Hi, I'd like you to take on a self-driving palletizing robot: a base that finds its own way to the end of a packing line, with a collaborative arm on it that stacks cartons. We'd sell it to builders of packing lines. Their customers often have several slow lines and no room for a fixed cell at each, so one robot has to serve them in turn. Plan for about 100 a year.

The cartons are closed, 600 x 400 mm, 150 to 400 mm tall, and weigh up to 20 kg. They arrive on a conveyor 650 to 730 mm high. They go on pallets of up to 1,200 x 1,200 mm, standing 100 mm off the robot's side, and the finished stack is 1,800 mm high from the floor. Five cartons a minute is enough. The base has to stay under 950 mm wide and 1,650 mm long with everything that sticks out, and the whole robot under 650 kg, liftable by one hoist. It should drive at 0.9 m/s or more over floors with dips of up to 10 mm. Our charging stations are 48 V. Count on an average draw of 1 kW and 4.5 hours between charges.

The halls are dry but dusty, with the odd drip from above. People walk past and there is no fence, so ISO 10218 and ISO 3691-4 apply. Line staff set the job on the robot itself. The line builders will sometimes fit their own tool, so the arm must end in an ISO 9409-1-80-6-M8 flange. We're a sheet metal and machining shop. We have no press tools for sheet, and two fitters with one hoist do the final assembly.

**Design reasoning**

**How far the arm must reach**

The pallet sets the arm. On the wider side, the base ends 432 mm from its middle. The furthest carton's centre is then 432 + 100 + 1,200 - 200 = 1,532 mm out and 300 mm along, or 1,561 mm from the arm's vertical axis. The tool hangs 121 mm beside the arm's plane, so the wrist works at 1,556 mm. From wrist axis to cup lips is 381 mm, so a carton top at 1,800 puts the wrist at 2,181 mm.

With the shoulder at 1,430 mm, the wrist is √(1,556² + 751²) = 1,728 mm away, or 1,774 mm with 100 mm of approach. Two 800 mm links would fall short. I take 1,000 and 900. A first layer of 150 mm cartons, its top at about 300 mm, needs 1,727 mm.

An arm standing directly on the deck would have its shoulder at 638 mm and need 2,191 mm for the top layer. It therefore stands on a fixed column, 200 x 200 x 6 steel tube. A lifting column would add a guide and a drive for height that this job doesn't need.

**Five axes, because cartons stay level**

One swing axis, three parallel pitch axes and one turning flange place a level carton anywhere at any heading. A sixth joint would add about 4 kg at the wrist, or 4 × 9.81 × 1.9 = 75 N m at the shoulder, which has no such reserve.

Stretched out, the shoulder carries carton, gripper and wrist (32 kg at 1.9 m, 596 N m), the forearm (12 kg at about 1.6 m, 188 N m) and the upper arm (37 kg at about 0.5 m, 181 N m). That is 965 N m. A size 50 strain wave reducer lasts at 1,096 N m, and its motor gives 8.4 × 160 × 0.75 = 1,008. Size 40 lasts at only 586, so it goes to the elbow, where the same masses ask 9.81 × (32 × 0.9 + 12 × 0.6) = 353 N m and the motor gives 516. The swing axis repeats the shoulder's module, and size 20 units serve the wrist.

Each joint has a frameless motor, a spring brake and two encoders round a hollow shaft. The brakes hold 8 × 160 = 1,280 N m at the shoulder and 4 × 160 = 640 at the elbow.

**Lines inside the arm**

Hoses and cables outside would snag on cartons. A 26 mm tube through each large joint has a 22 mm bore for a 12 mm vacuum hose, two 6 mm power cores and a 4.5 mm bus cable. The hose has a swivel at each joint. A drive board under each joint's cap keeps the motor leads short.

**Castings, tubes and caps**

The six joint housings are hollow tees with 6 mm walls. Milling them from solid would turn most of the block into chips, so they are sand cast in A356 over one core and machined at mouth, branch and rim. Each shape is needed 100 times a year, which suits sand moulds.

The links are drawn 6061 tube, 130 x 5 and 96 x 4, bonded and screwed onto spigots. At the shoulder end, bored to a 4.5 mm wall, 965 N m gives about 18 MPa before the screw holes. Even four times that at their countersinks, 72 MPa, is under the 97 MPa fatigue strength of 6061-T6, so stiffness decides the size.

Six ABS caps come from four moulds, with 3 mm walls and 1.1° of draft. Two of those moulds make only 100 caps a year. I accept that for a repeatable fit on the gaskets, but it is the weakest process choice here.

**Gripping from above**

Side clamps need gaps between cartons on the pallet; suction doesn't. Two heads carry 18 cups of 40 mm each. At 0.6 bar below atmosphere, one head alone pulls up to 18 × 1,257 mm² × 0.06 N/mm² = 1,357 N against a 196 N carton. Whether a carton's closed top carries its 20 kg, and leaks less than the pump draws, has to be tested with the customers' cartons. Cups that meet no carton shut their own valves. The manifolds are milled from aluminium plate, with a gasket in a groove.

**Driving on a dip, standing still to work**

Two 200 mm drive wheels in the middle let the base turn on the spot. With wheels and castors all mounted rigidly on the frame, a dip could leave a drive wheel hanging. So each wheel shares a 20 mm steel rocker with a front castor. The pivot lies 230 mm from the wheel and 310 from the castor, which gives the wheel about 57% of the rocker's load. A swing of ±2° allows 19 mm between the two.

That suspension is a poor footing for the arm. A hard stop moves the floor's reaction an estimated 260 mm along the base or 225 mm sideways. Toward the front, 260 is past the rocker pivots, and the base would pitch. Four self-locking electric feet therefore go down first, 415 mm from the middle lengthways and 368 sideways. Outriggers would reach further but aren't needed.

**Frame and covers without press tools**

The tub is 40 x 40 x 3 tube on an 8 mm base plate, with a 10 mm deck that two 60 mm high beams stiffen under the column. Cabinet and covers are 2 mm sheet, laser cut, bent and welded. Fan hoods, charging bezel, isolator handle and camera bracket are sintered PA12, which needs no tool.

**Energy and stopping**

A bought 48 V, 105 Ah battery holds 5,040 Wh, and 4.5 hours at 1 kW uses 89% of it. It charges through side contacts or a socket.

Four corner scanners, five stop buttons and a bumper act through a two-channel safety controller. From full speed the base needs an estimated 0.35 m to stop, far more than the 22 mm bumper can give, so the scanners must do the stopping. The controller also stops the arm if elbow or tool pass 2 m/s.

**Assembly and service**

The tub gets its running gear, feet and battery, then the deck with column and electrics. The hoist lowers the finished cabinet over the column, foam tape goes on its walls, the orange cover slides on from the rear, and the arm goes on as one piece with four M12 screws and two dowels. The battery slides out at the front once the hatch and two more screws are off. The vacuum tank is behind the rear hatch, electrics behind the side door; the pump sits lower, and needs the orange cover off. Under a joint's cap, the outer bearing is a slip fit on the cable tube, so board and brake come out without stripping the joint.

**Check against the brief**

- Carton, pallet and stack: reach met, 1,774 mm needed of 1,900; grip on the cartons to be tested. The first layer's furthest carton asks most of the shoulder, about 9.81 × (32 × 1.556 + 12 × 1.37 + 37 × 0.5) = 831 N m, or 82% of its rating. Stretched out fully, which this job doesn't need, it runs at 96%.
- Conveyor: met. Picking keeps the wrist 1,181 to 1,511 mm high, near the shoulder's 1,430, and the box sensor at 770 mm sees even a 150 mm carton at both conveyor heights.
- Five a minute: to be tested. Two quarter swings at 1.56 m radius take 3.7 s, four vertical moves 4.6 s and gripping 1 s, or 9.3 s of the 12 allowed.
- Base size: met, 847 mm wide over bumper and docking blocks, 1,480 mm long over console and bumper.
- Mass: not shown. The estimate is 526 kg, but a sum by groups comes nearer 596, only 8% under the limit. The robot has to be weighed, and base plate and deck lightened if it is over.
- Hoist: missed, and to be tested with a proof load. The eyes' rings stand lengthways and mustn't be pulled across, so the hoist needs a spreader beam with its hooks 410 mm apart. At 650 kg each of the two eyes then takes 325 kg, against 500 allowed at 45°. They sit forward of the middle, so the robot hangs about 28° tail down. Set down like that it could crush a fitter's foot, so before release a second pair of eyes behind the column must level it; their bar, and slings that clear the arm, have to be worked out.
- Speed: met, 100 rpm on 200 mm wheels is 1.05 m/s.
- 10 mm dips: met by the rockers, though a rear castor may hang free. Met by the feet too: they stand 54 mm above the floor and have 70 mm of stroke, so they reach 16 mm below floor level. With 60 mm they would reach only 6.
- 48 V, 1 kW and 4.5 hours: voltage met; draw and running time to be tested. Once the battery has faded below 89% it falls short, so a larger one or a limit for its replacement has to be settled.
- Dust and drips: to be tested. Door and column are sealed and the cabinet's air inlets filtered. Dust could still come in by the rear hatch's outlet slots, by the gap of 1 to 3 mm between orange cover and cabinet, by the deck's windows and two cable holes, which lead down to the bays round wheels and castors, by the roof's cable hole under the adapter box, and by the 2 mm cuts round the orange cover's two knock-outs. So a filter mat lies behind the slots, foam tape fills the gap, 2 mm sheet is glued under the windows, and the fitters are to stick foil behind the knock-outs and pack all three cable holes with soft putty once the cables are through. The tape swells only once and is renewed when the cover has been off. Drips could run in round the touch panel, which needs a thin gasket between it and the console. The cooling of pump, battery and wheel drives has to be tested with all of these in place.
- ISO 10218 and ISO 3691-4: missed, and otherwise to be tested. A narrow wedge along each wall is unseen by the scanners, and the fields for arm work need a risk assessment. Scanners set further out, or a safety-rated sensor along each wall, must close the wedge before release; which of them fits within 950 mm, and sees past the docking blocks on the charging side, has to be worked out.
- Job set on the robot: met, a 17 inch touch panel on a 45° console.
- Finding its way from line to line: to be tested, as navigation relies on the scanners.
- Two fitters, one hoist: to be tested. Cabinet and arm are lifted in turn, but slings for the arm have to be worked out.
- Tool flange: met, six M8 on an 80 mm circle round a 50 mm recess. Its 8 mm pin is pressed in, so a tool needs a hole for it.

Other weak spots: in the worst stop the base joint's bearing takes an estimated 1,200 of its 1,250 N m. With 4% left on an estimate it isn't shown to hold, so a gentler stop or a larger bearing has to be worked out before release. A 400 mm carton tilted on its side would ask 20 × 9.81 × 0.58 = 114 N m of the wrist, over its 107 peak, so software keeps loads level. The wrist brakes can put 150 N m into the same reducers, also over that peak, so they must be changed for brakes of 1 N m, which give 100. No arm joint has a hard stop; software limits alone protect the cables. Four of the five joints turn 360° or more, which a plain pin doesn't allow, so their stops have to be worked out.

These changes called for above aren't in the model yet: it still has one pair of lifting eyes, the unseen wedge along each wall, a base joint bearing of 1,250 N m with no gentler stop, wrist brakes of 1.5 N m, no foil behind the knock-outs, no putty in the cable holes, no gasket round the touch panel, and no hard stops in the arm.

design.py (build123d, millimetres) builds the pieces and their assembly, and ends with product, the parts list, where each made piece names the folder of its shop programs. Part 1 of 5:

FILE: design.py
"""Mobile palletizing robot: self-driving chassis, control cabinet, vacuum plant and a five-axis collaborative arm."""

import contextlib
import functools
import math
from types import SimpleNamespace as Sizes

from build123d import *


X, Y, Z = Vector(1, 0, 0), Vector(0, 1, 0), Vector(0, 0, 1)
SIDES = (-1, 1)
SHEET = 2  # panels and covers; also their inside bend radius
PANEL_HOLE = 22.3  # IEC 60947-5-1 hole for buttons and lamps

# Chassis
HALF_L, HALF_W = 700, 393
CORNER_CUT, CORNER_R = 100, 50
BASE_Z, BASE_T = 76, 8
FLOOR_Z = BASE_Z + BASE_T
DECK_Z, DECK_T = 425, 10
RIM_Z = DECK_Z - DECK_T
RAIL, RAIL_WALL, RAIL_R, RAIL_L = 40, 3, 6, 1170
RAIL_Y = HALF_W - SHEET - RAIL / 2
POST_X = (-460, 0, 460)
POST_L = RIM_Z - FLOOR_Z - 2 * RAIL
BEAM_H, BEAM_WALL, BEAM_L = 60, 4, 698
CORNER_W, CORNER_LIP = 126, 24
CORNER_SCREW_Y, CORNER_SCREW_Z, SHELF_SCREW_Y = 54, (112, 172, 368), 35
CORNER_STOP_Z, SOUNDER_Z, SHELF_Z, SHELF_T = 355, 265, 192, 3
CORNER_TIE_X, CORNER_TIE_SCREW = -20, (-10, 42)
SCANNER_X, SCANNER_BACK, SCANNER_FOOT, SCANNER_SCREW = 42, 8, 22, 14  # the head looks along both walls, from 13 mm behind the bumper's face
SCANNER_Z, SCANNER_LEAD_Z = 104, 122
HATCH_W, HATCH_H, HATCH_Z = 396, 244, 236
CHARGE_X, CHARGE_W, CHARGE_Z0, CHARGE_Z1 = -185, 232, 112, 342
BEZEL_H, BEZEL_T, SOCKET_Z = 100, 16, 158
BEZEL_Z = CHARGE_Z1 - BEZEL_H / 2
DOCK_X, DOCK_W, DOCK_PLATE_T, DOCK_T = (178, 547), 98, 10, 29
DOCK_Z0, DOCK_Z1, DOCK_PLATE_Z0, DOCK_PLATE_Z1 = 62, 192, 106, 218
DOCK_SCREW_X, DOCK_SCREW_Z, DOCK_PLATE_SCREW_Z = 36, 174, 205
BUMPER_Z, BUMPER_H, BUMPER_T, BUMPER_R = 66, 36, 22, 62
BRUSH_X = -672
DECK_SCREW_MID, DECK_SCREW_X = 60, (-500, -250, 0, 250, 500)
DECK_HOLE_X, CABLE_HOLE = (-600, 275), 70
DECK_WINDOWS = (((-670, -530), (65, 205)), ((-480, -220), (0, 135)), ((-500, -130), (275, 340)), ((210, 640), (275, 340)), ((400, 620), (0, 65)),
                ((385, 635), (115, 250)), ((-30, 110), (0, 70)))  # x, and y to both sides
WINDOW_LAP = 8  # of the covers under the deck's windows
RIVET_NUT_HOLE = 11

# Running gear
WHEEL_D, WHEEL_W, WHEEL_Y = 200, 50, 322
AXLE_Z, AXLE_D = WHEEL_D / 2, 22
GEAR_PILOT, GEAR_PILOT_T, GEAR_PCD, GEAR_FLANGE_T, AXLE_SLOT = 80, 5, 100, 10, 34  # wheel and gear motor drop out of the rocker as one
ROCKER_Y, ROCKER_T, ROCKER_SWING = 278, 20, 2
PIVOT_X, PIVOT_Z, PIVOT_D, BUSH_D = -230, 190, 20, 23
STOP_ARM, PIN_L, PIN_FLAG, PIN_FLAG_T = 120, 50, 30, 4
BRACKET_T, BRACKET_GAP = 10, 2
BRACKET_Y = (ROCKER_T + BRACKET_T) / 2 + BRACKET_GAP
CASTOR_X, CASTOR_Y, CASTOR_H, CASTOR_D, CASTOR_TRAIL = 540, 255, FLOOR_Z + RAIL, 100, 35
CASTOR_HOLES, CASTOR_PAD_T, BRIDGE_T, CASTOR_BAY = (30, 40), 12, 16, 186
BATTERY_X, BATTERY_Z, BATTERY_L, BATTERY_W, BATTERY_H = -690, 138, 440, 300, 180  # it slides in through the front hatch
BATTERY_EAR_Y, BATTERY_EAR_Z, CRADLE_T, CRADLE_L = 168, 168, 3, 420
INLET = Sizes(x=BATTERY_X + BATTERY_L, z=200, w=124, h=50, l=75, plug=20, flange=40, screw=72)  # the battery plugs in as it slides home
WHEEL_DRIVE_X, WHEEL_DRIVE_Y, WHEEL_DRIVE_EAR = 300, 130, 90
REAR_BAY = (430, 660, 120)
JACK_X, JACK_D, JACK_TOP, JACK_SCREW = 415, 44, 340, (32, 14)  # four feet that the chassis stands on while the arm works
JACK_Y, JACK_BAY = HALF_W - SHEET - 1 - JACK_D / 2, JACK_D + 4  # they stand against the side walls, in gaps of the lower rails
JACK_Z, JACK_STROKE, JACK_FLANGE_T, JACK_HEAD_Z = 54, 70, 9, 160
LOWER_RAIL_L, RAIL_END_L = 2 * JACK_X - JACK_BAY, (RAIL_L - JACK_BAY) / 2 - JACK_X

# Cabinet
CABINET_Y, CABINET_REAR, ROOF_Z = 237, 320, 1205
NOSE_X, NOSE_Z, CONSOLE_RUN = -758, 982, 296
THROAT_R, DIP_R = 50, 130
THROAT_Z = NOSE_Z + NOSE_X + HALF_L
PEAK_X, PEAK_Z = NOSE_X + CONSOLE_RUN, NOSE_Z + CONSOLE_RUN
DIP_X = PEAK_X + PEAK_Z - ROOF_Z
CONSOLE = Plane((NOSE_X, 0, NOSE_Z), x_dir=-Y, z_dir=Z - X)  # x to the right, y up the slope
SCREEN_UP, SCREEN_W, SCREEN_H, SCREEN_RIM = 252, 346, 280, 3
SCREEN_BODY, SCREEN_STUD = (364, 306), (194, 120)  # behind the console
BUTTON_UP, BUTTON_ACROSS, STOP_ACROSS = 55, (-128, -64, 0, 64), 140
GRILLE_PITCH, GRILLE_AF = 13, 10
FRONT_GRILLE_Y, FRONT_GRILLE_Z, FRONT_GRILLE = -68, 677, (18, 12)
SIDE_GRILLE_X, SIDE_GRILLE_Z, SIDE_GRILLE = 131, 941, (8, 11)
FAN_Z, FAN_HOLES, FAN_HOOD, FAN_HOOD_T = (800, 1082), 105, 152, 22
VOICE_SCREW_X = 66
ISOLATOR_X, ISOLATOR_Z, ISOLATOR_LEAN, ISOLATOR_SCREW = -528, 1052, 25, 16
HANDLE_SOCKET, HANDLE_SEAT = 26, 35
PADLOCK_AT, PADLOCK_D = (-38, -88), 9
HASP_W, HASP_H = 20, 20
BLANK_X, BLANK_Z, BLANK_HOLE = -331, (939, 1098), 48
TRAY_X, TRAY_Z, TRAY_PITCH, TRAY_SCREWS = -204, 555, 83, 7
CABINET_SCREW_X, TOE_L, TOE_W, TOE_T, TOE_HOLE = (-480, -230, 20, 270), 60, 30, 12, 10
CABINET_SCREW_Y = CABINET_Y + TOE_W / 2
FRONT_SCREW_Y, FRONT_SCREW_Z = (-83, 0, 83), 441
FRONT_RAIL_L, FRONT_RAIL_H, FRONT_RAIL_T = 200, 25, 8
TIE_X, TIE_Z = 250, (840, 905, 970)
FAN_MAT_T, FRONT_MAT_T, FRONT_MAT = 5, 10, (280, 180)
DOOR_X0, DOOR_X1, DOOR_Z0, DOOR_Z1 = -400, 40, 600, 1120  # the opening
DOOR_LAP, DOOR_RIM, DOOR_SEAL_W, DOOR_SEAL_T = 20, 11, 12, 14  # the door lies over it
LOCK_GRIP, LOCK_SQUARE, TONGUE_T = 16.2, 3.5, 4  # the tongue bears on the wall, and holds the seal squeezed by 13%
HINGE_Z, HINGE_LEAF, LOCK_INSET, LOCK_FLATS = (700, 1020), 5, 32, 20
LAMP_X, ROOF_BUTTON_X, ROOF_DEVICE_Y = -66, -140, 164
EYE_X, EYE_Y, EYE_POST = -315, 205, 44
EYE_THREAD, EYE_BAR_W, EYE_BAR_T = 16, 40, 20
# The two eyes carry the whole robot, which hangs 28 degrees tail down from them, by way of bar, walls, eight toe blocks and the deck.
# At twice its weight the bar has 100 MPa, a toe block 35 MPa and the worst M8 screw 5 kN.
BOX_X0, BOX_X1, BOX_Y, BOX_H = 172, 316, 118, 70
BOX_X, BOX_SCREW_Y, BOX_SOCKET_X = (BOX_X0 + BOX_X1) / 2, 80, 266
HARNESS_Z, HARNESS_D, HARNESS_SLOT, ROOF_HOLE_X = 1240, 26, 16, 272
CONNECTOR_X, CONNECTOR_L, CONNECTOR_SCREW = 208, 44, 40

# Column and equipment
ARM_X = 40
COLUMN, COLUMN_WALL, COLUMN_FOOT, COLUMN_FOOT_T, COLUMN_SCREW = 200, 6, 380, 20, 165
HEAD, HEAD_R, HEAD_T, HEAD_Z = 232, 10, 24, 1217
HEAD_GAP, HEAD_SEAL_T, HEAD_SEAL_W = 2.5, 4, 10  # between head and roof, and the foam that fills it
HEAD_HOLE_Y, HEAD_HOLE_Z = (-90, -66, 66, 90), -6  # tapped, in the edge that stands above the roof
HEAD_STOCK, HEAD_ISLAND, HEAD_VENT, VENT_D = 1, 45, 24, 6.6
COLUMN_Z = DECK_Z + COLUMN_FOOT_T
COLUMN_L = HEAD_Z - HEAD_T - COLUMN_Z
STAND_X, STAND_L, STAND_W, STAND_H, STAND_T = (-350, 510), 280, 380, 230, 3
STAND_FOOT, STAND_TOP_HOLES = (157, 150), (100, 172)
INVERTER_EAR, PUMP_FEET, BUFFER_H = (80, 160), (55, 90), 20
DIN_Z, DIN_L, DIN_SCREW_Y = 1060, 370, 70
BRANCH_FUSES_X = 0
EARTH_X, EARTH_Y, EARTH_SPAN, EARTH_Z = -330, 212, 45, (660, 820)  # studs on the deck, and beside the door's hinges
EARTH_LOOP = 60  # the door's earth wire loops that far into the cabinet, and is still slack with the door wide open
VALVE_Z, FILTER_X, CHOPPER_Z, VALVE_EAR = 900, 0, 870, 40
PLUG_ROW_X, PLUG_ROW_PITCH, PLUG_PITCH = 70, 24, 16

# Orange cover
SKIRT_Z, SKIRT_X0, SKIRT_NOSE, SKIRT_TAIL = 540, -523, 65, 39
SKIRT_SCREW_X, SKIRT_SCREW_Z, SKIRT_RAIL_L, SKIRT_RAIL_H, SKIRT_RAIL_T = (-500, -415, 0, 415, 500), 438, 1140, 25, 4
KNOCKOUT_X, KNOCKOUT_Z = ((275, 408), (455, 625)), (456, 526)
HOOD_X0, HOOD_X1, HOOD_TOE_X, HOOD_KNEE_Z = 259, 664, 106, 724
HOOD_Y, HOOD_TOP_Y, HOOD_SHOULDER_Z, HOOD_Z = 340, 284, 1016, 1088
COVER_SEAL_W = 6
BOX_SENSOR_Y, BOX_SENSOR_Z = 252, 770  # beside the rear hatch, it looks just over a conveyor of 650 to 730
REAR_HATCH_W, REAR_HATCH_H, REAR_HATCH_Z = 440, 360, 745
HATCH_SLOT_Z, HATCH_MAT = REAR_HATCH_Z - 85, (390, 135)

SWING, LIFT, FOREARM_LIFT = 8, 50.5, 1.5
UPPER_ARM, FOREARM = 1000, 900
FOOT, FOOT_H, FOOT_NECK, FOOT_SCREW, FOOT_DOWEL = 220, 103, 190, 85, 92
FOOT_SHOULDER, FOOT_FLARE, FOOT_SEAT, FOOT_ROOM = 62, 24, 30, 150
UPPER_TUBE = Sizes(d=130, wall=5, lap=50, bore=100, screw=5, screws=8)
FOREARM_TUBE = Sizes(d=96, wall=4, lap=44, bore=70, screw=4, screws=8)
GLUE_GAP, TUBE_SKIM = 0.15, 0.5  # the tubes' ends are bored out by the skim
CLIP_AT, CLIP_W = (590, 690), 14
FLANGE_D, FLANGE_T, FLANGE_PCD, FLANGE_RECESS, FLANGE_SEAT = 100, 26, 80, 50, 12  # ISO 9409-1-80-6-M8
CAMERA_OUT, CAMERA_DROP, CAMERA_SCREW_Z, CAMERA_SCREW_ANGLE = 130, 14, 27, 18

# The drive boards. Each socket has its radius and angle on the board; lift is the board's height over the brake.
SIGNAL_SOCKETS = dict(brake=(36, 195), tube_bus=(36, 214), branch_bus=(36, 237))
LARGE_BOARD = Sizes(name="Large drive board", d=134, lift=13, steady=12, power_pitch=12, motor_pitch=12, arch=48,
                    sockets=dict(motor=(57, 0), branch_power=(40, 90), tube_power=(44, 150), **SIGNAL_SOCKETS))
SMALL_BOARD = Sizes(name="Drive board", d=86, lift=15, steady=11.6, power_pitch=7.2, motor_pitch=6.2, arch=32,
                    sockets=dict(motor=(36, 0), branch_power=(36, 112), tube_power=(36, 147), camera=(36, 259), **SIGNAL_SOCKETS))

# The three joint modules. z runs from the output face toward the cap.
# nominal, average, peak, tilt: the reducer's torque at 2000 rpm, its limits for lasting and for short loads, and its bearing's moment, in N m.
# lines: hose, plus core, minus core and bus, each with its diameter, its radius and angle in the cable tube, and its place in the lane.
LARGE = Sizes(
    name="Shoulder", size="Large", board=LARGE_BOARD, frame=50, ratio=160, nominal=688, average=1096, peak=1534, tilt=1250, speed=120, grams=(7440, 2100, 860),
    flange=195, flange_t=16, pcd=180, screws=18, screw=6, body=160, depth=44, seat=32, length=85, bore=52, shaft=62,
    out=134, out_pcd=100, out_screws=12, out_screw=8, input=70, input_pcd=61, input_screw=4,
    stator=140, stack=30, winding=6.5, air=102, rotor=84, rim=2.8, torque=8.4, amps=50, motor_grams=(1700, 560),
    skirt=166, case_flange=6, bulkhead=14, waist=152, end_wall=14, bearing=(35, 47, 7), shaft_bore=28, tube=(26, 2), steady=(25, 32, 4),
    brake=92, brake_t=22, brake_nm=8, brake_screw=4, brake_grams=(780, 120), disc_t=40, input_screw_l=45,
    barrel=220, mouth=206, taper=60, wall=6, nose=8, neck=190, hub=145, seal=(160, 6), way=76, lane=93, driver=8,
    lines=((12, 4.6, 225, 0), (6, 7.3, -5, -11), (6, 7.3, 48, -18), (4.5, 7.3, 100, 12)), lead=6, bush=6, lead_r=60, lead_angle=150, flat=0.8, flange_screw_l=35)
MEDIUM = Sizes(**vars(LARGE) | dict(
    name="Elbow", size="Medium", frame=40, nominal=382, average=586, peak=841, tilt=850, grams=(4200, 1250, 500),
    flange=160, flange_t=12, pcd=146, screws=12, body=127, depth=37, seat=28, length=74, bore=44, shaft=52,
    out=104, out_pcd=80, out_screws=16, out_screw=6, input=60, input_pcd=52,
    stator=115, stack=25, air=87, rotor=72, torque=4.3, amps=26, motor_grams=(920, 367),
    skirt=133, waist=0, brake_nm=4, brake_grams=(700, 110), disc_t=35, input_screw_l=40,
    barrel=178, mouth=170, taper=55, neck=160, hub=115, seal=(130, 6), way=60, lane=75, lead=4, bush=4, lead_r=51, flange_screw_l=30))
SMALL = Sizes(
    name="Wrist", size="Small", board=SMALL_BOARD, frame=20, ratio=100, nominal=52, average=64, peak=107, tilt=187, speed=234, grams=(938, 276, 120),
    flange=95, flange_t=8, pcd=84, screws=12, screw=3, body=74, depth=25.5, seat=19, length=51.5, bore=21, shaft=26,
    out=62, out_pcd=42, out_screws=12, out_screw=4, input=35, input_pcd=28.5, input_screw=3,
    stator=70, stack=18, winding=5, air=51, rotor=40, rim=2, torque=1.25, amps=9, motor_grams=(270, 112),
    skirt=78, case_flange=4, bulkhead=8, waist=0, end_wall=11, bearing=(20, 32, 7), shaft_bore=17, tube=(16, 1.5), steady=(15, 21, 4),
    brake=77, brake_t=16, brake_nm=1.5, brake_screw=3, brake_grams=(330, 45), disc_t=25.5, input_screw_l=30,
    barrel=118, mouth=104, taper=55, wall=5, nose=5, neck=98, hub=70, seal=(80, 4), way=30, lane=47, driver=5,
    lines=((8, 2.3, 225, 0), (2.4, 4.5, 0, -7), (2.4, 4.5, 40, -10), (3.5, 4.3, 92, 8)), lead=2, bush=4.5, lead_angle=210, flat=0.6, flange_screw_l=20)
GEAR_EFFICIENCY = 0.75
PILOT, HUB_RECESS = 3, 4  # depth of the pilot on a reducer's output, and of the tube hub's seat in it
BOARD_BORE, BOARD_T, BOARD_PCD, BOARD_TURN = 28, 1.6, 68, 240
MOUNT_PCD, STANDOFF_WAY, LEAD_BAY_W, LEAD_BAY_R = 110, 8, 36, 46  # the large board's screws, and its ways for the steady plate's standoffs and the motor's leads
BRIDGE_X, BRIDGE_PITCH = 42, 30  # its three half bridges
ENCODER_D, ENCODER_T, READ_HEAD_R, READ_HEAD_T, ENCODER_GAP = 46, 5, 20, 3.5, 0.5
STEADY_T, STEADY_ARM = 5, 8  # the plate whose bearing centres the cable tube's far end; it turns at the joint's speed
TUBE_FLAT, TUBE_FLAT_W = 0.4, 6
SWIVEL_GAP, SWIVEL_LEG, REDUCER_IN = 12, 20, 110
COOLER = Sizes(outer=66, inner=47.5, back=22, bay=85, corner=8, shelf=8, relief=4, gap=1.2, bosses={3: 6.5, 4: 8}, screw=(55, 22), sunk=13)  # it takes the bridge's heat to the motor case
PAD_W, PAD_L, PAD_T = 16, 22, 1.5  # the board is screwed down on the heat sink's bosses, and squeezes the pads by a fifth
for module in (LARGE, MEDIUM, SMALL):
    module.shoulder_z = module.seat + module.case_flange
    module.input_z = module.length - 1
    module.stack_z = module.input_z + module.winding + 1.5
    module.wall_z = module.input_z + module.disc_t + module.input_screw + 4
    module.brake_z = module.wall_z + module.end_wall
    module.board_z = module.brake_z + module.brake_t + module.board.lift
    module.motor_ring_z = module.board_z - READ_HEAD_T - ENCODER_GAP - ENCODER_T
    module.output_ring_z = module.board_z + BOARD_T + READ_HEAD_T + ENCODER_GAP
    module.flat_z, module.shaft_z = module.brake_z + 1, module.motor_ring_z + ENCODER_T
    module.steady_z = module.board_z + module.board.steady
    module.tube_z = module.steady_z + STEADY_T + 1
    module.rated = min(module.average, int(module.torque * module.ratio * GEAR_EFFICIENCY))

LEAD_NOTCH, CAMERA_LEAD, CAMERA_LEAD_Z = 12, 3, 52
FUSE_X, FUSE_SCREW, FOIL_T = 66, 18, 0.3

# Caps: their depth at the branch and opposite to it, and the posts that carry their screws
SHOULDER_CAP = Sizes(d=LARGE.barrel, short=46, long=102, edge=24, dish=112, pcd=148, angles=(45, 135, 225, 315), screw=4)
ELBOW_CAP = Sizes(d=MEDIUM.barrel, short=36, long=100, edge=22, dish=88, pcd=MOUNT_PCD, angles=(60, 180, 300), screw=4)
ROOT_CAP = Sizes(d=MEDIUM.barrel, short=34, long=68, edge=22, dish=88, pcd=124, angles=(60, 180, 300), screw=4, post=26)
WRIST_CAP = Sizes(d=SMALL.barrel, short=48, long=78, edge=16, dish=56, pcd=BOARD_PCD, angles=(60, 180, 300), screw=3)
CAP_WALL, CAP_GAP, CAP_DISH, CAP_DRAFT = 3, 1, 2, math.tan(math.radians(1.1))
CAP_GASKET_T = 1.5  # squeezed by a third

# Housings: length to the cap's face; the branch, along x, ends in the next output's hub or in a spigot for a tube
BASE = Sizes(module=LARGE, cap=SHOULDER_CAP, length=270, branch_z=110, collar=186, blend=6, room=144, reach=126, drives=LARGE, tube=None, screw_seat=108, pillar=100)
SHOULDER = Sizes(module=LARGE, cap=SHOULDER_CAP, length=250, branch_z=88, collar=154, blend=7, room=112, reach=142, drives=None, tube=UPPER_TUBE, pillar=80)
ELBOW = Sizes(module=MEDIUM, cap=ELBOW_CAP, length=238, branch_z=122, collar=142, blend=7, room=120, reach=118, drives=None, tube=UPPER_TUBE, pillar=45)
ROOT = Sizes(module=MEDIUM, cap=ROOT_CAP, length=250, branch_z=107, collar=122, blend=14, room=100, reach=120, drives=None, tube=FOREARM_TUBE, screw_seat=12, pillar=50)
PITCH = Sizes(module=SMALL, cap=WRIST_CAP, length=203, branch_z=62, collar=102, blend=6, room=76, reach=80, drives=None, tube=FOREARM_TUBE, pillar=35)
ROLL = Sizes(module=SMALL, cap=WRIST_CAP, length=203, branch_z=99, collar=96, blend=5, room=76, reach=74, drives=SMALL, tube=None, screw_seat=60, pillar=35)
LARGE.pillar_z, MEDIUM.pillar_z, SMALL.pillar_z = LARGE.brake_z, MEDIUM.board_z + BOARD_T, SMALL.steady_z + STEADY_T
for housing in (SHOULDER, ELBOW, PITCH):
    housing.cap.post = housing.length - housing.module.pillar_z - housing.pillar
LEDGE_Z = ROOT.length - ROOT_CAP.post - ROOT.pillar
UPPER_TUBE_L = UPPER_ARM - SHOULDER.reach - ELBOW.reach
FOREARM_TUBE_L = FOREARM - ROOT.reach - PITCH.reach

# Gripper
STEM_L, STEM_D, STEM_BORE, STEM_FLANGE_T, STEM_FOOT, STEM_PCD = 146, 36, 20, 10, 66, 50
BAR_W, BAR_L, BAR_T, BAR_SLOT_Y = 70, 420, 10, 62
HEAD_Y, HEAD_L, HEAD_W, MANIFOLD_T, MANIFOLD_FLOOR, MANIFOLD_WALL = 152, 294, 140, 23, 7, 15
MANIFOLD_RIB, MANIFOLD_R, PASSAGE_W, HEAD_SCREW_Y, INLET_X = 28, 9, 40, 44, -70
LID_T, GUIDE_T, LID_SCREW_X, LID_SCREW_Y = 5, 2, (53, 137), 65.5
GASKET_W, GASKET_T, GROOVE_W, GROOVE_DEPTH, GROOVE_SET = 3, 2, 5, 1.6, 4  # the lid seats on metal and squeezes the gasket by a fifth
CUP_X, CUP_Y, CUP_D, CUP_H, CUP_STEM = (-115, -69, -23, 23, 69, 115), (-44, 0, 44), 40, 40, 30
PLUG_Y, PLUG_Z = (-42, -20, 20, 42), 14
GRIP_VALVE_EAR, GRIP_VALVE_W, GRIP_PORT_Z = 25, 36, 44
PIPE, PIPE_PITCH = 9.728, 0.907  # G1/8

PITCHES = {2.5: 0.45, 3: 0.5, 4: 0.7, 5: 0.8, 6: 1, 8: 1.25, 10: 1.5, 12: 1.75, 16: 2, 22: 1.5, PIPE: PIPE_PITCH}
CLEARANCE = {3: 3.4, 4: 4.5, 5: 5.5, 6: 6.6, 8: 9, 10: 11, 12: 13.5, 16: 17.5}
SOCKET_HEAD = {3: (5.5, 2.5), 4: (7, 3), 5: (8.5, 4), 6: (10, 5), 8: (13, 6), 10: (16, 8), 12: (18, 10)}  # head, key
LOCK_NUTS = {5: (8, 4.7, 6.2), 6: (10, 5.2, 7)}  # across flats, height of the thread, height in all
WASHERS = {8: (8.4, 16, 1.6)}  # bore, outside, thickness
CLINCH_NUTS = {4: (5.4, 7.9, 2), 6: (8.7, 11, 4)}  # hole, body, height
TAPPING_SCREWS = {2.9: (5.5, 2.4), 4.2: (8, 3.5)}  # head, its height
PRESSED = -0.02  # a dowel's hole is reamed that much tight

DARK, WHITE, ORANGE, ORANGE_PLASTIC = "#45474b paint", "#f2f2f2 paint", "#ee8a12 paint", "#ee8a12 plastic"
STEEL, THIN_STEEL, ALLOY, CASTING = "mild steel S235", "steel DC01", "aluminium 6061-T6", "aluminium A356"
LOW = (Align.CENTER, Align.CENTER, Align.MIN)
HIGH = (Align.CENTER, Align.CENTER, Align.MAX)


# ---------------------------------------------------------------- features

PIECES, SHAPES, DRILLED, THREADS = {}, {}, {}, {}
_holes, _threads = [], []


def piece(name, entry):
    """Lists a piece, and keeps the holes and threads that its function makes."""
    def listed(function):
        @functools.cache
        def built():
            _holes.clear()
            _threads.clear()
            shape = function()
            DRILLED[built], THREADS[name] = list(_holes), list(_threads)
            return shape
        PIECES[name], SHAPES[name] = entry, built
        return functools.wraps(function)(built)
    return listed


def made(name, material, finish, **more):
    return piece(name, {"folder": name.lower().replace(" ", "_"), "material": material, "finish": finish, **more})


def bought(name, sold_as, material, finish, grams):
    return piece(name, {"bought": sold_as, "material": material, "finish": finish, "grams": grams})


def heading(angle):
    return Vector(math.cos(math.radians(angle)), math.sin(math.radians(angle)), 0)


def ring(d, count, z=0, start=0):
    return [heading(start + 360 * k / count) * (d / 2) + Z * z for k in range(count)]


def grid(xs, ys, zs):
    each = [v if isinstance(v, (tuple, list)) else (v,) for v in (xs, ys, zs)]
    return [Vector(x, y, z) for x in each[0] for y in each[1] for z in each[2]]


def both(offset, middle=0):
    return (middle - offset, middle + offset)


def outline(points):
    return Face(Wire.make_polygon([Vector(p) for p in points]))


def section(points):
    """Half section of a round piece from (radius, z) corners; a third number rounds that corner."""
    face = outline([(r, 0, z) for r, z, *_ in points])
    for r, z, radius in (p for p in points if p[2:] and p[2]):
        face = face.fillet_2d(radius, [face.vertices().sort_by_distance((r, 0, z))[0]])
    return face


def block(x, y, z, mode=Mode.ADD):
    """A block between the two values of each of x, y and z."""
    (x0, x1), (y0, y1), (z0, z1) = sorted(x), sorted(y), sorted(z)
    with Locations((x0, y0, z0)):
        Box(x1 - x0, y1 - y0, z1 - z0, align=Align.MIN, mode=mode)


def rods(points, along, d, length, mode=Mode.ADD):
    add([Solid.make_cylinder(d / 2, length, Plane(p, z_dir=along)) for p in points], mode=mode)


def bores(points, along, d, depth):
    rods(points, along, d, depth, Mode.SUBTRACT)


def thread(male, d, at, along, length):
    _threads.append({"male": male, "d": d, "pitch": PITCHES[d], "from": tuple(Vector(at)), "to": tuple(Vector(at) + along * length)})


def threaded(points, along, d, depth):
    """The tapped holes of a bought unit."""
    bores(points, along, d, depth)
    for at in points:
        thread(False, d, at, along, depth)


def drill(points, along, d, depth, tap=0, tap_depth=0, sink=0, ream=False, through=True):
    """Drilled holes; along is one direction or one for each hole. A blind one ends in the drill's point."""
    core = round((d - PITCHES[d]) * 20) / 20 if tap else d
    wall = [(d / 2, 0), (d / 2, tap_depth), (core / 2, tap_depth), (core / 2, depth)] if 0 < tap_depth < depth else [(d / 2, 0), (d / 2, depth)]
    mouth = [(sink / 2, -0.5), (sink / 2, 0), (d / 2, (sink - d) / 2)] if sink else [(d / 2, -0.5)]
    tool = Solid.revolve(section([(0, -0.5), *mouth, *wall[1:], (0, depth + (0 if through else 0.3 * core))]), 360, Axis.Z)
    ways = along if isinstance(along, list) else [along] * len(points)
    add([Plane(at, z_dir=way).location * tool for at, way in zip(points, ways)], mode=Mode.SUBTRACT)
    _holes.extend(Sizes(at=Vector(at), along=way, d=d, core=core, depth=depth, tap=tap, tap_depth=tap_depth or depth, sink=sink, ream=ream, through=through) for at, way in zip(points, ways))


def tap(points, along, d, depth, blind=False):
    if blind:
        drill(points, along, d, depth + 3 * PITCHES[d], tap=d, tap_depth=depth, through=False)
    else:
        drill(points, along, d, depth, tap=d)


def folded(thickness, toward, web, *flanges):
    """Bent sheet, thickened toward one side of its web. A flange is (the plate it hangs on, its corners, inside radius); its first two corners lie on the bend."""
    plates, normals, bends = [web if isinstance(web, Face) else outline(web)], [Vector(toward).normalized()], []
    for parent, corners, radius in flanges:
        a, b, plate = Vector(corners[0]), Vector(corners[1]), outline(corners)
        edge, normal = (b - a).normalized(), normals[parent]
        out, on = edge.cross(normal), edge.cross(plate.normal_at())
        out *= math.copysign(1, out.dot(a - plates[parent].center()))
        on *= math.copysign(1, on.dot(plate.center() - a))
        angle, side = out.get_angle(on), math.copysign(1, on.dot(normal))
        radius += thickness * (side > 0)
        back = radius * math.tan(math.radians(angle / 2))
        strip = lambda p, q, way, deep: outline([p - way, q - way, q + way * deep, p + way * deep])
        reliefs = [strip(p, p + edge * way * thickness, -out, back + thickness) for p, way in ((a, -1), (b, 1))]
        plates[parent] = max(plates[parent].cut(strip(a, b, -out, back), *reliefs).faces(), key=lambda f: f.area)
        plates.append(plate.cut(strip(a - edge * 99, b + edge * 99, on, back)).faces()[0])
        axis = Axis(a - out * back + normal * side * radius, out.cross(on))
        normals.append(normal.rotate(Axis((0, 0, 0), axis.direction), angle))
        bends.append((parent, len(plates) - 1, a - out * back, a + on * back, edge, axis, angle))
    solids = [Solid.extrude(plate, normal * thickness) for plate, normal in zip(plates, normals)]
    for parent, child, start, end, edge, axis, angle in bends:
        spans = [[(Vector(v) - p).dot(edge) for v in plates[k].vertices() if (Vector(v) - p).cross(edge).length < 1e-4] for k, p in ((parent, start), (child, end))]
        p, q, rise = start + edge * max(map(min, spans)), start + edge * min(map(max, spans)), normals[parent] * thickness
        solids.append(Solid.revolve(outline([p, q, q + rise, p + rise]), angle, axis))
    return solids[0].fuse(*solids[1:], tol=1e-5).clean()


def channel(thickness, toward, path, along, radii=None):
    """A strip that follows path, is bent at each of its corners, and is as wide as along."""
    plates = [[Vector(p), Vector(p) + along, Vector(q) + along, Vector(q)] for p, q in zip(path, path[1:])]
    return folded(thickness, toward, plates[0], *[(k, plate, (radii or {}).get(k, thickness)) for k, plate in enumerate(plates[1:])])


def pan(corners, toward, depth):
    """Sheet with a rim that deep all round, bent away from toward; corners are those of its floor, inside."""
    walls = []
    for p, q in zip(corners, corners[1:] + corners[:1]):
        gap = (q - p).normalized() * 0.6
        walls.append((0, [p + gap, q - gap, q - gap - toward * depth, p + gap - toward * depth], SHEET))
    return folded(SHEET, toward, corners, *walls)


def grille(plane, columns, rows):
    """Punches for a field of six-sided holes in staggered rows, about the plane's origin."""
    hole = Solid.extrude(outline(ring(GRILLE_AF / math.cos(math.pi / 6), 6, 1, 30)), -Z * (SHEET + 2))
    step = GRILLE_PITCH * math.cos(math.pi / 6)
    return [plane.location * Pos((c - (columns - 1) / 2 + (r % 2 - 0.5) / 2) * GRILLE_PITCH, (r - (rows - 1) / 2) * step) * hole for r in range(rows) for c in range(columns)]


# ---------------------------------------------------------------- fasteners

def standard(name, sold_as, shape, *sizes, **more):
    """Lists a standard part when it is first used, and gives its name."""
    if name not in PIECES:
        piece(name, {"bought": sold_as, **more})(lambda: shape(*sizes))
    return name


def fastener(kind, norm, d, length, finish):
    return standard(f"{kind} M{d}x{length}", f"{norm} M{d}x{length}", screw_shape, norm, d, length, finish=finish)


def screw_shape(norm, d, length):
    head, key = SOCKET_HEAD[d]
    top, crown = {"ISO4762": (d, [(d / 2, 0), (head / 2, 0), (head / 2, 0.9 * d), (head / 2 - 0.1 * d, d)]),
                  "ISO7380": (0.55 * d, [(d / 2, 0), (0.95 * d, 0), (0.95 * d, 0.1 * d), (0.75 * d, 0.38 * d), (0.42 * d, 0.55 * d)]),
                  "ISO10642": (0, [(d / 2, -0.62 * d), (1.12 * d, 0)])}[norm]
    with BuildPart() as part:
        revolve(section([(0, -length), (0.4 * d, -length), (d / 2, 0.1 * d - length), *crown, (0, top)]), Axis.Z)
        with BuildSketch(Plane.XY.offset(top)):
            RegularPolygon(key / 2 if norm == "ISO4762" else 0.31 * d, 6, major_radius=False)
        extrude(amount=-0.4 * d, mode=Mode.SUBTRACT)
    return part.part


def screw(d, length):
    return fastener("Screw", "ISO4762", d, length, "blackened steel")


def locked_screw(d, length):
    return fastener("Screw with thread lock", "ISO4762", d, length, "blackened steel")


def button_screw(d, length):
    return fastener("Button screw", "ISO7380", d, length, "blackened steel")


def sunk_screw(d, length):
    return fastener("Sunk screw", "ISO10642", d, length, WHITE)


def set_screw(d, length):
    name = f"Set screw M{d}x{length}"
    if name not in PIECES:
        bought(name, f"set screw M{d} x {length} with a nylon tip and thread lock", "steel", "blackened steel", round(0.005 * d * d * length, 1))(lambda: set_screw_shape(d, length))
    return name


def set_screw_shape(d, length):
    with BuildPart() as part:
        Cylinder(d / 2, length, align=HIGH)
        chamfer(part.edges().group_by(Axis.Z)[0], 0.12 * d)
        with BuildSketch():
            RegularPolygon(d / 4, 6, major_radius=False)
        extrude(amount=-d, mode=Mode.SUBTRACT)
        thread(True, d, (0, 0, 0), -Z, length - 1)
    return part.part


def tapping_screw(d, length):
    return standard(f"Tapping screw {d}x{length}", f"TAPPING {d}x{length}", tapping_screw_shape, d, length, *TAPPING_SCREWS[d])


def tapping_screw_shape(d, length, head, height):
    with BuildPart() as part:
        revolve(section([(0, -length), (0.1 * d, -length), (d / 2, 0.8 * d - length), (d / 2, 0), (head / 2, 0), (head / 2, 0.57 * height), (0.33 * head, height), (0, height)]), Axis.Z)
    return part.part


def lock_nut(d):
    return standard(f"Lock nut M{d}", f"ISO7040 M{d}", lock_nut_shape, d, *LOCK_NUTS[d])


def lock_nut_shape(d, flats, height, top):
    with BuildPart() as part:
        with BuildSketch():
            RegularPolygon(flats / 2, 6, major_radius=False)
        extrude(amount=height)
        Cylinder(0.45 * flats, top, align=LOW)
        Hole(d / 2)
    return part.part


def washer(d):
    return standard(f"Washer M{d}", f"ISO7089 M{d}", washer_shape, *WASHERS[d])


def washer_shape(bore, outside, thickness):
    with BuildPart() as part:
        Cylinder(outside / 2, thickness, align=LOW)
        Hole(bore / 2)
    return part.part


def clinch_nut(d):
    return standard(f"Clinch nut M{d}", f"CLINCH M{d}", clinch_nut_shape, d, *CLINCH_NUTS[d])


def clinch_nut_shape(d, shank, body, height):
    with BuildPart() as part:
        Cylinder(body / 2, height, align=LOW)
        Cylinder(shank / 2, 0.9, align=HIGH)
        Hole(d / 2)
    return part.part


def clinch_holes(points, along, d, thickness):
    bores(points, along, CLINCH_NUTS[d][0], thickness)


def dowel(d, length):
    return standard(f"Dowel {d}x{length}", f"ISO2338 {d}x{length}", dowel_shape, d, length)


def dowel_shape(d, length):
    with BuildPart() as part:
        Cylinder(d / 2, length, align=LOW)
        chamfer(part.edges().filter_by(GeomType.CIRCLE), 0.06 * d)
    return part.part


def standoff(d, length, stud=None):
    """stud: its length, if not twice the thread's diameter; 0 for a thread at both ends."""
    name, stud = f"Standoff M{d}x{length}", 2 * d if stud is None else stud
    if name not in PIECES:
        kind = f"male-female, stud {stud}" if stud else "female-female"
        bought(name, f"hexagon standoff M{d} x {length}, {kind}", "steel", "zinc steel", round(0.02 * d * d * length))(lambda: standoff_shape(d, length, stud))
    return name


def standoff_shape(d, length, stud):
    with BuildPart() as part:
        with BuildSketch():
            RegularPolygon(SOCKET_HEAD[d][0] / 2, 6, major_radius=False)
        extrude(amount=length)
        threaded([Z * length], -Z, d, 2.5 * d)
        if stud:
            Cylinder(d / 2, stud, align=HIGH)
            thread(True, d, (0, 0, 0), -Z, stud)
        else:
            threaded([Vector()], Z, d, 2.5 * d)
    return part.part


# ---------------------------------------------------------------- chassis

CORNERS = [Plane((sx * (HALF_L - CORNER_CUT / 2), sy * (HALF_W - CORNER_CUT / 2), 0), x_dir=(sx, sy, 0), z_dir=Z).location for sx in SIDES for sy in SIDES]
FRONT_CORNERS = CORNERS[:2]
CASTORS, JACKS = grid(both(CASTOR_X), both(CASTOR_Y), 0), grid(both(JACK_X), both(JACK_Y), 0)
DIAGONAL = math.sqrt(0.5)


def placed_points(places, points):
    return [(place * Pos(p)).position for place in places for p in points]


def scanner_screws(z):
    return grid(SCANNER_FOOT, both(SCANNER_SCREW), z)


def shelf_screws(x):
    return grid(x, both(SHELF_SCREW_Y), CORNER_SCREW_Z[1])


def tie_screws(z):
    """The large screw and the two small ones that hold a corner of the deck."""
    return grid(CORNER_TIE_X, 0, z), grid(CORNER_TIE_SCREW[0], both(CORNER_TIE_SCREW[1]), z)


def jack_screws(at, z):
    return grid(both(JACK_SCREW[0], at.X), both(JACK_SCREW[1], at.Y), z)


def inlet_screws(x):
    return grid(x, both(INLET.screw), INLET.z)


def corner_screws(x):
    return grid(x, both(CORNER_SCREW_Y), CORNER_SCREW_Z)


def hatch_screws(x):
    return grid(x, (0, *both(HATCH_W / 2 - 10)), both(HATCH_H / 2 - 10, HATCH_Z))


def charge_screws(y):
    return grid(both(CHARGE_W / 2 - 9, CHARGE_X), y, (CHARGE_Z0 + 22, CHARGE_Z1 - BEZEL_H - 12))


def bezel_screws(y):
    return grid(both(CHARGE_W / 2 - 28, CHARGE_X), y, both(20, BEZEL_Z))


def contact_screws(y):
    return grid(both(50, CHARGE_X), y, BEZEL_Z)


def socket_screws(y):
    return grid(CHARGE_X - 42, y, (SOCKET_Z - 28, SOCKET_Z + 40))


def deck_screws(y, z):
    return grid([DECK_SCREW_MID + x for x in DECK_SCREW_X], y, z)


def column_screws(x, z):
    return grid(both(COLUMN_SCREW, x), both(COLUMN_SCREW) + both(COLUMN_SCREW / 3), z)


def stand_feet(x, z):
    return grid(both(STAND_FOOT[0], x), both(STAND_FOOT[1]), z)


def castor_screws(x, y, z):
    return grid(both(CASTOR_HOLES[0], x), both(CASTOR_HOLES[1], y), z)


def gear_screws(y):
    return [Vector(p.X, y, AXLE_Z + p.Y) for p in ring(GEAR_PCD, 4, start=45)]


def wheel_drive_screws(z):
    return grid(both(WHEEL_DRIVE_EAR, WHEEL_DRIVE_X), both(WHEEL_DRIVE_Y), z)


@made("Base plate", STEEL, DARK)
def make_base_plate():
    with BuildPart() as part:
        with BuildSketch(Plane.XY.offset(BASE_Z)):
            RectangleRounded(2 * HALF_L, 2 * HALF_W, CORNER_R)
            RectangleRounded(WHEEL_D + 30, 2 * RAIL_Y - RAIL - 2, 8, mode=Mode.SUBTRACT)  # bay of wheels and gear motors
            with Locations(*CASTORS):
                Circle(CASTOR_BAY / 2, mode=Mode.SUBTRACT)
            with Locations((BATTERY_X + CRADLE_L / 2 + 10, 0)):  # air for the battery
                RectangleRounded(CRADLE_L - 60, BATTERY_W - 60, 20, mode=Mode.SUBTRACT)
            with Locations((sum(REAR_BAY[:2]) / 2, 0)):  # and for the wheel drives
                RectangleRounded(REAR_BAY[1] - REAR_BAY[0], 2 * REAR_BAY[2], 20, mode=Mode.SUBTRACT)
            with Locations(grid(both(JACK_X), both(HALF_W), 0)):  # notches for the feet
                SlotCenterToCenter(2 * (HALF_W - JACK_Y), JACK_D + 1, rotation=90, mode=Mode.SUBTRACT)
        extrude(amount=BASE_T)
        drill(placed_points(CORNERS, scanner_screws(FLOOR_Z)), -Z, CLEARANCE[4], BASE_T)
        tap(wheel_drive_screws(FLOOR_Z) + [p for at in JACKS for p in jack_screws(at, FLOOR_Z)], -Z, 6, BASE_T)
        tap([Vector(BRUSH_X, 0, FLOOR_Z)], -Z, 8, BASE_T)
    return part.part


def box_tube(w, h, wall, r):
    with BuildSketch() as tube:
        RectangleRounded(w, h, r)
        RectangleRounded(w - 2 * wall, h - 2 * wall, r - wall, mode=Mode.SUBTRACT)
    return tube.sketch


@made("Lower rail", STEEL, DARK)
def make_lower_rail():
    with BuildPart() as part:
        extrude(Plane.YZ * box_tube(RAIL, RAIL, RAIL_WALL, RAIL_R), LOWER_RAIL_L / 2, both=True)
    return part.part


@made("Rail end", STEEL, DARK)
def make_rail_end():
    with BuildPart() as part:
        extrude(Plane.YZ * box_tube(RAIL, RAIL, RAIL_WALL, RAIL_R), RAIL_END_L / 2, both=True)
    return part.part


@made("Upper rail", STEEL, DARK)
def make_upper_rail():
    with BuildPart() as part:
        extrude(Plane.YZ * box_tube(RAIL, RAIL, RAIL_WALL, RAIL_R), RAIL_L / 2, both=True)
        drill(deck_screws(0, RAIL / 2), -Z, RIVET_NUT_HOLE, RAIL_WALL, sink=RIVET_NUT_HOLE + 1)
    return part.part


@made("Post", STEEL, DARK)
def make_post():
    with BuildPart() as part:
        extrude(box_tube(RAIL, RAIL, RAIL_WALL, RAIL_R), POST_L)
    return part.part


@made("Castor bridge", STEEL, DARK)
def make_castor_bridge():
    with BuildPart() as part:
        with BuildSketch():
            RectangleRounded(90, 2 * RAIL_Y + 10, 6)
        extrude(amount=BRIDGE_T)
        tap([p for y in both(CASTOR_Y) for p in castor_screws(0, y, BRIDGE_T)], -Z, 8, BRIDGE_T)
    return part.part


@made("Pivot bracket", STEEL, DARK)
def make_pivot_bracket():
    foot = FLOOR_Z - PIVOT_Z
    with BuildPart() as part:
        with BuildSketch(Plane.XZ) as plate:
            Polygon((-STOP_ARM - 45, foot), (60, foot), (32, 32), (-STOP_ARM - 25, 32), align=None)
            fillet(plate.vertices().group_by(Axis.Y)[-1], 20)
        extrude(amount=BRACKET_T / 2, both=True)
        drill(grid((0, -STOP_ARM), -BRACKET_T / 2, 0), Y, PIVOT_D + 0.25, BRACKET_T)  # with play for the welding jig; the weight holds the pin to one side
        tap(grid((-PIN_FLAG, PIN_FLAG - STOP_ARM), -BRACKET_T / 2, 0), Y, 6, BRACKET_T)
    return part.part


def dock_screws(y, z):
    return [p for x in DOCK_X for p in grid(both(DOCK_SCREW_X, x), y, z)]


def tub_wall(corners, outward):
    """A wall of the tub with a lip at each cut corner; corners are its two ends on the outside."""
    along = (corners[1] - corners[0]).normalized()
    upright = lambda p, q: [p + Z * FLOOR_Z, p + Z * RIM_Z, q + Z * RIM_Z, q + Z * FLOOR_Z]
    lips = [(0, upright(p, p + (along * s - outward) * DIAGONAL * CORNER_LIP), SHEET) for p, s in zip(corners, SIDES)]
    return folded(SHEET, -outward, upright(*corners), *lips)


def lip_screws(outward, x):
    """For each lip of a wall, the corner panel's screws in it, and the way into the tub."""
    for place in CORNERS:
        if place.position.dot(outward) > 0:
            points = placed_points([place], corner_screws(x))
            yield [p for p in points if (p - place.position).dot(outward) > 0], -place.x_axis.direction


def pierce_lips(outward):
    for points, inward in lip_screws(outward, 0):
        clinch_holes(points, inward, 4, SHEET)


@made("Tub side", THIN_STEEL, DARK)
def make_tub_side():
    with BuildPart() as part:
        add(tub_wall(grid(both(HALF_L - CORNER_CUT), HALF_W, 0), Y))
        pierce_lips(Y)
    return part.part


@made("Tub charging side", THIN_STEEL, DARK)
def make_tub_charging_side():
    with BuildPart() as part:
        add(tub_wall(grid(both(HALF_L - CORNER_CUT), -HALF_W, 0), -Y))
        with BuildSketch(Plane.XZ.offset(HALF_W)):
            with Locations((CHARGE_X, (CHARGE_Z0 + CHARGE_Z1) / 2)):
                RectangleRounded(CHARGE_W - 36, CHARGE_Z1 - CHARGE_Z0 - 14, 6)
        extrude(amount=-SHEET, mode=Mode.SUBTRACT)
        pierce_lips(-Y)
        clinch_holes(charge_screws(-HALF_W), Y, 4, SHEET)
        bores(dock_screws(-HALF_W, DOCK_PLATE_SCREW_Z), Y, CLEARANCE[5], SHEET)
    return part.part


@made("Tub end", THIN_STEEL, DARK)
def make_tub_end():
    with BuildPart() as part:
        add(tub_wall(grid(HALF_L, both(HALF_W - CORNER_CUT), 0), X))
        with BuildSketch(Plane.YZ.offset(HALF_L)):
            with Locations((0, HATCH_Z)):
                RectangleRounded(HATCH_W - 40, HATCH_H - 40, 10)
        extrude(amount=-SHEET, mode=Mode.SUBTRACT)
        pierce_lips(X)
        clinch_holes(hatch_screws(HALF_L), -X, 4, SHEET)
    return part.part


@made("Hatch", THIN_STEEL, DARK)
def make_hatch():
    with BuildPart() as part:
        with BuildSketch(Plane.YZ):
            with Locations((0, HATCH_Z)):
                RectangleRounded(HATCH_W, HATCH_H, 8)
        extrude(amount=SHEET)
        bores(hatch_screws(0), X, CLEARANCE[4], SHEET)
    return part.part


@made("Corner panel", THIN_STEEL, DARK)
def make_corner_panel():
    with BuildPart() as part:
        block((0, SHEET), both(CORNER_W / 2), (FLOOR_Z + 1, RIM_Z - 1))
        bores([Z * SCANNER_LEAD_Z], X, HARNESS_D, SHEET)
        clinch_holes(shelf_screws(0), X, 4, SHEET)
        bores(grid(0, 0, (CORNER_STOP_Z, SOUNDER_Z)), X, PANEL_HOLE, SHEET)
        bores(corner_screws(0), X, 4.8, SHEET)
    return part.part


@made("Scanner shelf", STEEL, DARK)
def make_scanner_shelf():
    """A roof over the scanner, with a flange that is screwed to the corner panel."""
    half, flange, low = CORNER_W / 2 - 2, SHELF_SCREW_Y + 11, CORNER_SCREW_Z[1] - 10
    with BuildSketch(Plane.XY.offset(SHELF_Z + SHELF_T)) as plate:
        Polygon((0, -flange), (2 * SHELF_T + 3, -flange), (2 * SHELF_T + 3, -half), (12, -half), (12 + half, 0), (12, half), (2 * SHELF_T + 3, half), (2 * SHELF_T + 3, flange), (0, flange), align=None)
        fillet(plate.vertices().sort_by(Axis.X)[-1], 36)
    with BuildPart() as part:
        add(folded(SHELF_T, -Z, plate.sketch.face(), (0, [(0, -flange, SHELF_Z + SHELF_T), (0, flange, SHELF_Z + SHELF_T), (0, flange, low), (0, -flange, low)], SHELF_T)))
        bores(shelf_screws(0), X, CLEARANCE[4], SHELF_T)
    return part.part


@made("Corner tie", STEEL, DARK)
def make_corner_tie():
    """It joins the lips of two walls under the deck."""
    with BuildPart() as part:
        with BuildSketch(Plane.XY.offset(RIM_Z)):
            Polygon((-SHEET, -66), (-SHEET, 66), (-34, 20), (-34, -20), align=None)
        extrude(amount=-BASE_T)
        for points, d in zip(tie_screws(RIM_Z), (8, 4)):
            tap(points, -Z, d, BASE_T)
    return part.part


@made("Charge panel", THIN_STEEL, DARK)
def make_charge_panel():
    with BuildPart() as part:
        with BuildSketch(Plane.XZ):
            with Locations((CHARGE_X, (CHARGE_Z0 + CHARGE_Z1) / 2)):
                RectangleRounded(CHARGE_W, CHARGE_Z1 - CHARGE_Z0, 4)
        extrude(amount=SHEET)
        bores(charge_screws(0), -Y, CLEARANCE[4], SHEET)
        bores(bezel_screws(0), -Y, CLEARANCE[3], SHEET)
        bores([Vector(CHARGE_X, 0, BEZEL_Z)], -Y, 24, SHEET)
        bores([Vector(CHARGE_X - 42, 0, SOCKET_Z)], -Y, 40, SHEET)
        clinch_holes(socket_screws(0) + contact_screws(0), -Y, 4, SHEET)
    return part.part


@made("Charge bezel", "PA12", DARK)
def make_charge_bezel():
    with BuildPart() as part:
        with BuildSketch(Plane.XZ):
            with Locations((CHARGE_X, BEZEL_Z)):
                RectangleRounded(CHARGE_W, BEZEL_H, 4)
        extrude(amount=BEZEL_T)
        for depth, inset in ((BEZEL_T, 6), (BEZEL_T - 6, 18)):  # the funnel that guides the charger's brushes
            with BuildSketch(Plane.XZ.offset(depth)):
                with Locations((CHARGE_X, BEZEL_Z)):
                    Rectangle(CHARGE_W - 2 * inset, BEZEL_H - 2 * inset)
        loft(mode=Mode.SUBTRACT)
        block(both(78, CHARGE_X), (0, -BEZEL_T), both(24, BEZEL_Z), Mode.SUBTRACT)
        bores(bezel_screws(0), -Y, 2.2, 8.5)
    return part.part

@made("Docking plate", STEEL, DARK)
def make_docking_plate():
    with BuildPart() as part:
        with BuildSketch(Plane.XZ):
            with Locations((0, (DOCK_PLATE_Z0 + DOCK_PLATE_Z1) / 2)):
                RectangleRounded(DOCK_W + 6, DOCK_PLATE_Z1 - DOCK_PLATE_Z0, 4)
        extrude(amount=DOCK_PLATE_T)
        drill(grid(both(DOCK_SCREW_X), 0, DOCK_PLATE_SCREW_Z), -Y, CLEARANCE[5], DOCK_PLATE_T)
        tap(grid(both(DOCK_SCREW_X), 0, DOCK_SCREW_Z), -Y, 6, DOCK_PLATE_T)
    return part.part


@made("Docking block", ALLOY, DARK)
def make_docking_block():
    """It meets the station's stop; z points away from the chassis."""
    with BuildPart() as part:
        block(both(DOCK_W / 2), (DOCK_Z0, DOCK_Z1), (0, DOCK_T))
        block(both(DOCK_W / 2), (DOCK_Z0, DOCK_PLATE_Z0), (0, BUMPER_T - DOCK_PLATE_T + 2), Mode.SUBTRACT)  # room for the bumper
        drill(grid(both(DOCK_SCREW_X), DOCK_SCREW_Z, DOCK_T), -Z, CLEARANCE[6], DOCK_T)
        bores(grid(both(DOCK_SCREW_X), DOCK_SCREW_Z, DOCK_T), -Z, 12, 8)
    return part.part


@made("Deck", STEEL, DARK)
def make_deck():
    with BuildPart() as part:
        with BuildSketch(Plane.XY.offset(RIM_Z)):
            RectangleRounded(2 * HALF_L, 2 * HALF_W, CORNER_R)
            for (x0, x1), (y0, y1) in DECK_WINDOWS:
                with Locations(grid((x0 + x1) / 2, both((y0 + y1) / 2) if y0 else 0, 0)):
                    RectangleRounded(x1 - x0, y1 - y0 if y0 else 2 * y1, 20, mode=Mode.SUBTRACT)
        extrude(amount=DECK_T)
        bores(grid(DECK_HOLE_X, 0, DECK_Z), -Z, CABLE_HOLE, DECK_T)
        drill(deck_screws(both(RAIL_Y), DECK_Z), -Z, CLEARANCE[8], DECK_T)
        for points, d in zip(tie_screws(DECK_Z), (8, 4)):
            drill(placed_points(FRONT_CORNERS, points), -Z, CLEARANCE[d], DECK_T)
        tap(column_screws(ARM_X, DECK_Z), -Z, 10, DECK_T)
        tap([p for x in STAND_X for p in stand_feet(x, DECK_Z)] + inverter_screws(DECK_Z) + pump_feet(DECK_Z), -Z, 6, DECK_T)
        tap(toe_screws(DECK_Z), -Z, 8, DECK_T)
    return part.part


def window_cover(along, across):
    """It is glued under a window of the deck, and keeps dust out."""
    (x0, x1), (y0, y1) = along, across
    with BuildPart() as part:
        with BuildSketch():
            RectangleRounded(x1 - x0 + 2 * WINDOW_LAP, (y1 - y0 if y0 else 2 * y1) + 2 * WINDOW_LAP, 10)
        extrude(amount=-SHEET)
    return part.part


for number, window in enumerate(DECK_WINDOWS, 1):
    made(f"Window cover {number}", THIN_STEEL, DARK)(functools.partial(window_cover, *window))


@made("Deck beam", STEEL, DARK)
def make_deck_beam():
    with BuildPart() as part:
        extrude(Plane.XZ * box_tube(RAIL, BEAM_H, BEAM_WALL, RAIL_R), BEAM_L / 2, both=True)
    return part.part


@made("Skirt rail", STEEL, "zinc steel")
def make_skirt_rail():
    t = SKIRT_RAIL_T
    with BuildPart() as part:
        with BuildSketch(Plane.YZ):
            Polygon((0, 0), (RAIL, 0), (RAIL, t), (t, t), (t, SKIRT_RAIL_H), (0, SKIRT_RAIL_H), align=None)
        extrude(amount=SKIRT_RAIL_L / 2, both=True)
        drill(grid(DECK_SCREW_X, RAIL / 2, t), -Z, CLEARANCE[8], t)
        tap(grid(SKIRT_SCREW_X, 0, SKIRT_SCREW_Z - DECK_Z), Y, 4, t)
    return part.part


@made("Rocker", STEEL, DARK)
def make_rocker():
    pad = CASTOR_H + CASTOR_PAD_T
    with BuildPart() as part:
        with BuildSketch(Plane.XZ) as plate:
            Polygon((-CASTOR_X - 20, pad), (-CASTOR_X + 60, pad), (-110, 116), (-62, 42), (62, 42), (62, 160), (-150, 235), (-390, 235), (-CASTOR_X - 20, 176), align=None)
            fillet([v for v in plate.vertices() if abs(v.Y - pad) > 1], 15)
        extrude(amount=ROCKER_T / 2, both=True)
        bores([Vector(0, ROCKER_T / 2, AXLE_Z)], -Y, GEAR_PILOT + 0.5, ROCKER_T)
        block(both(AXLE_SLOT / 2), both(ROCKER_T), (0, AXLE_Z), Mode.SUBTRACT)
        bores([Vector(PIVOT_X - STOP_ARM, ROCKER_T / 2, PIVOT_Z)], -Y, PIVOT_D + 2 * STOP_ARM * math.radians(ROCKER_SWING), ROCKER_T)
        drill([Vector(PIVOT_X, ROCKER_T / 2, PIVOT_Z)], -Y, BUSH_D, ROCKER_T, ream=True)
        tap(gear_screws(ROCKER_T / 2), -Y, 6, ROCKER_T)
    return part.part


@made("Castor pad", STEEL, DARK)
def make_castor_pad():
    with BuildPart() as part:
        with BuildSketch():
            RectangleRounded(90, 110, 6)
        extrude(amount=CASTOR_PAD_T)
        tap(castor_screws(0, 0, CASTOR_PAD_T), -Z, 8, CASTOR_PAD_T)
    return part.part


@bought("Rocker pin", "flag pin 20 h7 x 50 for an M6 screw, ground, with a lead-in", "steel C45", "bright steel", 155)
def make_rocker_pin():
    r = PIVOT_D / 2
    with BuildPart() as part:
        revolve(section([(0, -PIN_L), (r - 1.5, -PIN_L), (r, 3 - PIN_L), (r, 0), (0, 0)]), Axis.Z)
        with BuildSketch():
            SlotCenterPoint((PIN_FLAG / 2, 0), (0, 0), PIVOT_D + 6)
        extrude(amount=PIN_FLAG_T)
        bores([X * PIN_FLAG], Z, CLEARANCE[6], PIN_FLAG_T)
    return part.part


def battery_screws(x):
    return grid(x, both(BATTERY_EAR_Y), BATTERY_EAR_Z)


@made("Battery cradle", THIN_STEEL, DARK)
def make_battery_cradle():
    """A trough on two legs, level with the hatch; the battery's ears are screwed to the tabs of its walls."""
    x0, x1, y, leg, t = BATTERY_X + CRADLE_T, BATTERY_X + CRADLE_L, BATTERY_W / 2 + 2, BATTERY_W / 2 - 20, CRADLE_T
    z, (low, high), tip = BATTERY_Z, both(16, BATTERY_EAR_Z), BATTERY_EAR_Y + 12
    flanges = [(0, [(x, -leg, z), (x, leg, z), (x, leg, FLOOR_Z), (x, -leg, FLOOR_Z)], t) for x in (x0, x1)]
    for side in SIDES:
        flanges.append((0, [(x0, side * y, z), (x1, side * y, z), (x1, side * y, high), (x0, side * y, high)], t))
        flanges.append((len(flanges), [(x0, side * y, low), (x0, side * y, high), (x0, side * tip, high), (x0, side * tip, low)], t))
    with BuildPart() as part:
        add(folded(t, -Z, [(x0, -y, z), (x1, -y, z), (x1, y, z), (x0, y, z)], *flanges))
        clinch_holes(battery_screws(x0), X, 6, t)
    return part.part


@made("Inlet bracket", THIN_STEEL, DARK)
def make_inlet_bracket():
    """An upright channel behind the battery."""
    x, y, top = INLET.x + INLET.flange, INLET.screw + 20, INLET.z + INLET.h / 2 + 16
    with BuildPart() as part:
        add(channel(CRADLE_T, Y, [(x + 50, -y, FLOOR_Z), (x - CRADLE_T, -y, FLOOR_Z), (x - CRADLE_T, y, FLOOR_Z), (x + 50, y, FLOOR_Z)], Z * (top - FLOOR_Z)))
        with BuildSketch(Plane.YZ.offset(x)):
            with Locations((0, INLET.z)):
                RectangleRounded(INLET.w + 2, INLET.h + 2, 3)
        extrude(amount=-CRADLE_T, mode=Mode.SUBTRACT)
        clinch_holes(inlet_screws(x), -X, 6, CRADLE_T)
    return part.part


@bought("Rivet nut", "blind rivet nut M8, reduced head, sheet 0.5-3, steel", "zinc steel", "zinc steel", 5.3)
def make_rivet_nut():
    r = RIVET_NUT_HOLE / 2
    with BuildPart() as part:
        revolve(section([(4.5, 0), (r + 0.5, 0), (r, -0.5), (r, -RAIL_WALL), (r - 0.05, -RAIL_WALL), (r - 0.05, -17), (4, -17), (4, -9), (4.5, -9)]), Axis.Z)
        thread(False, 8, -Z * 9, -Z, 8)
    return part.part


@bought("Bumper", f"self-adhesive safety edge {BUMPER_H} x {BUMPER_T}, switching after 4 mm, closed frame with active corners, two-channel, 8k2", "rubber EPDM", "#38393c rubber", 3200)
def make_bumper():
    with BuildPart() as part:
        with BuildSketch():
            RectangleRounded(2 * (HALF_L + BUMPER_T), 2 * (HALF_W + BUMPER_T), BUMPER_R)
        extrude(amount=BUMPER_H)
        fillet(part.edges().filter_by(Plane.XY), 11)
        with BuildSketch():
            RectangleRounded(2 * HALF_L, 2 * HALF_W, CORNER_R)
        extrude(amount=BUMPER_H, mode=Mode.SUBTRACT)
    return part.part
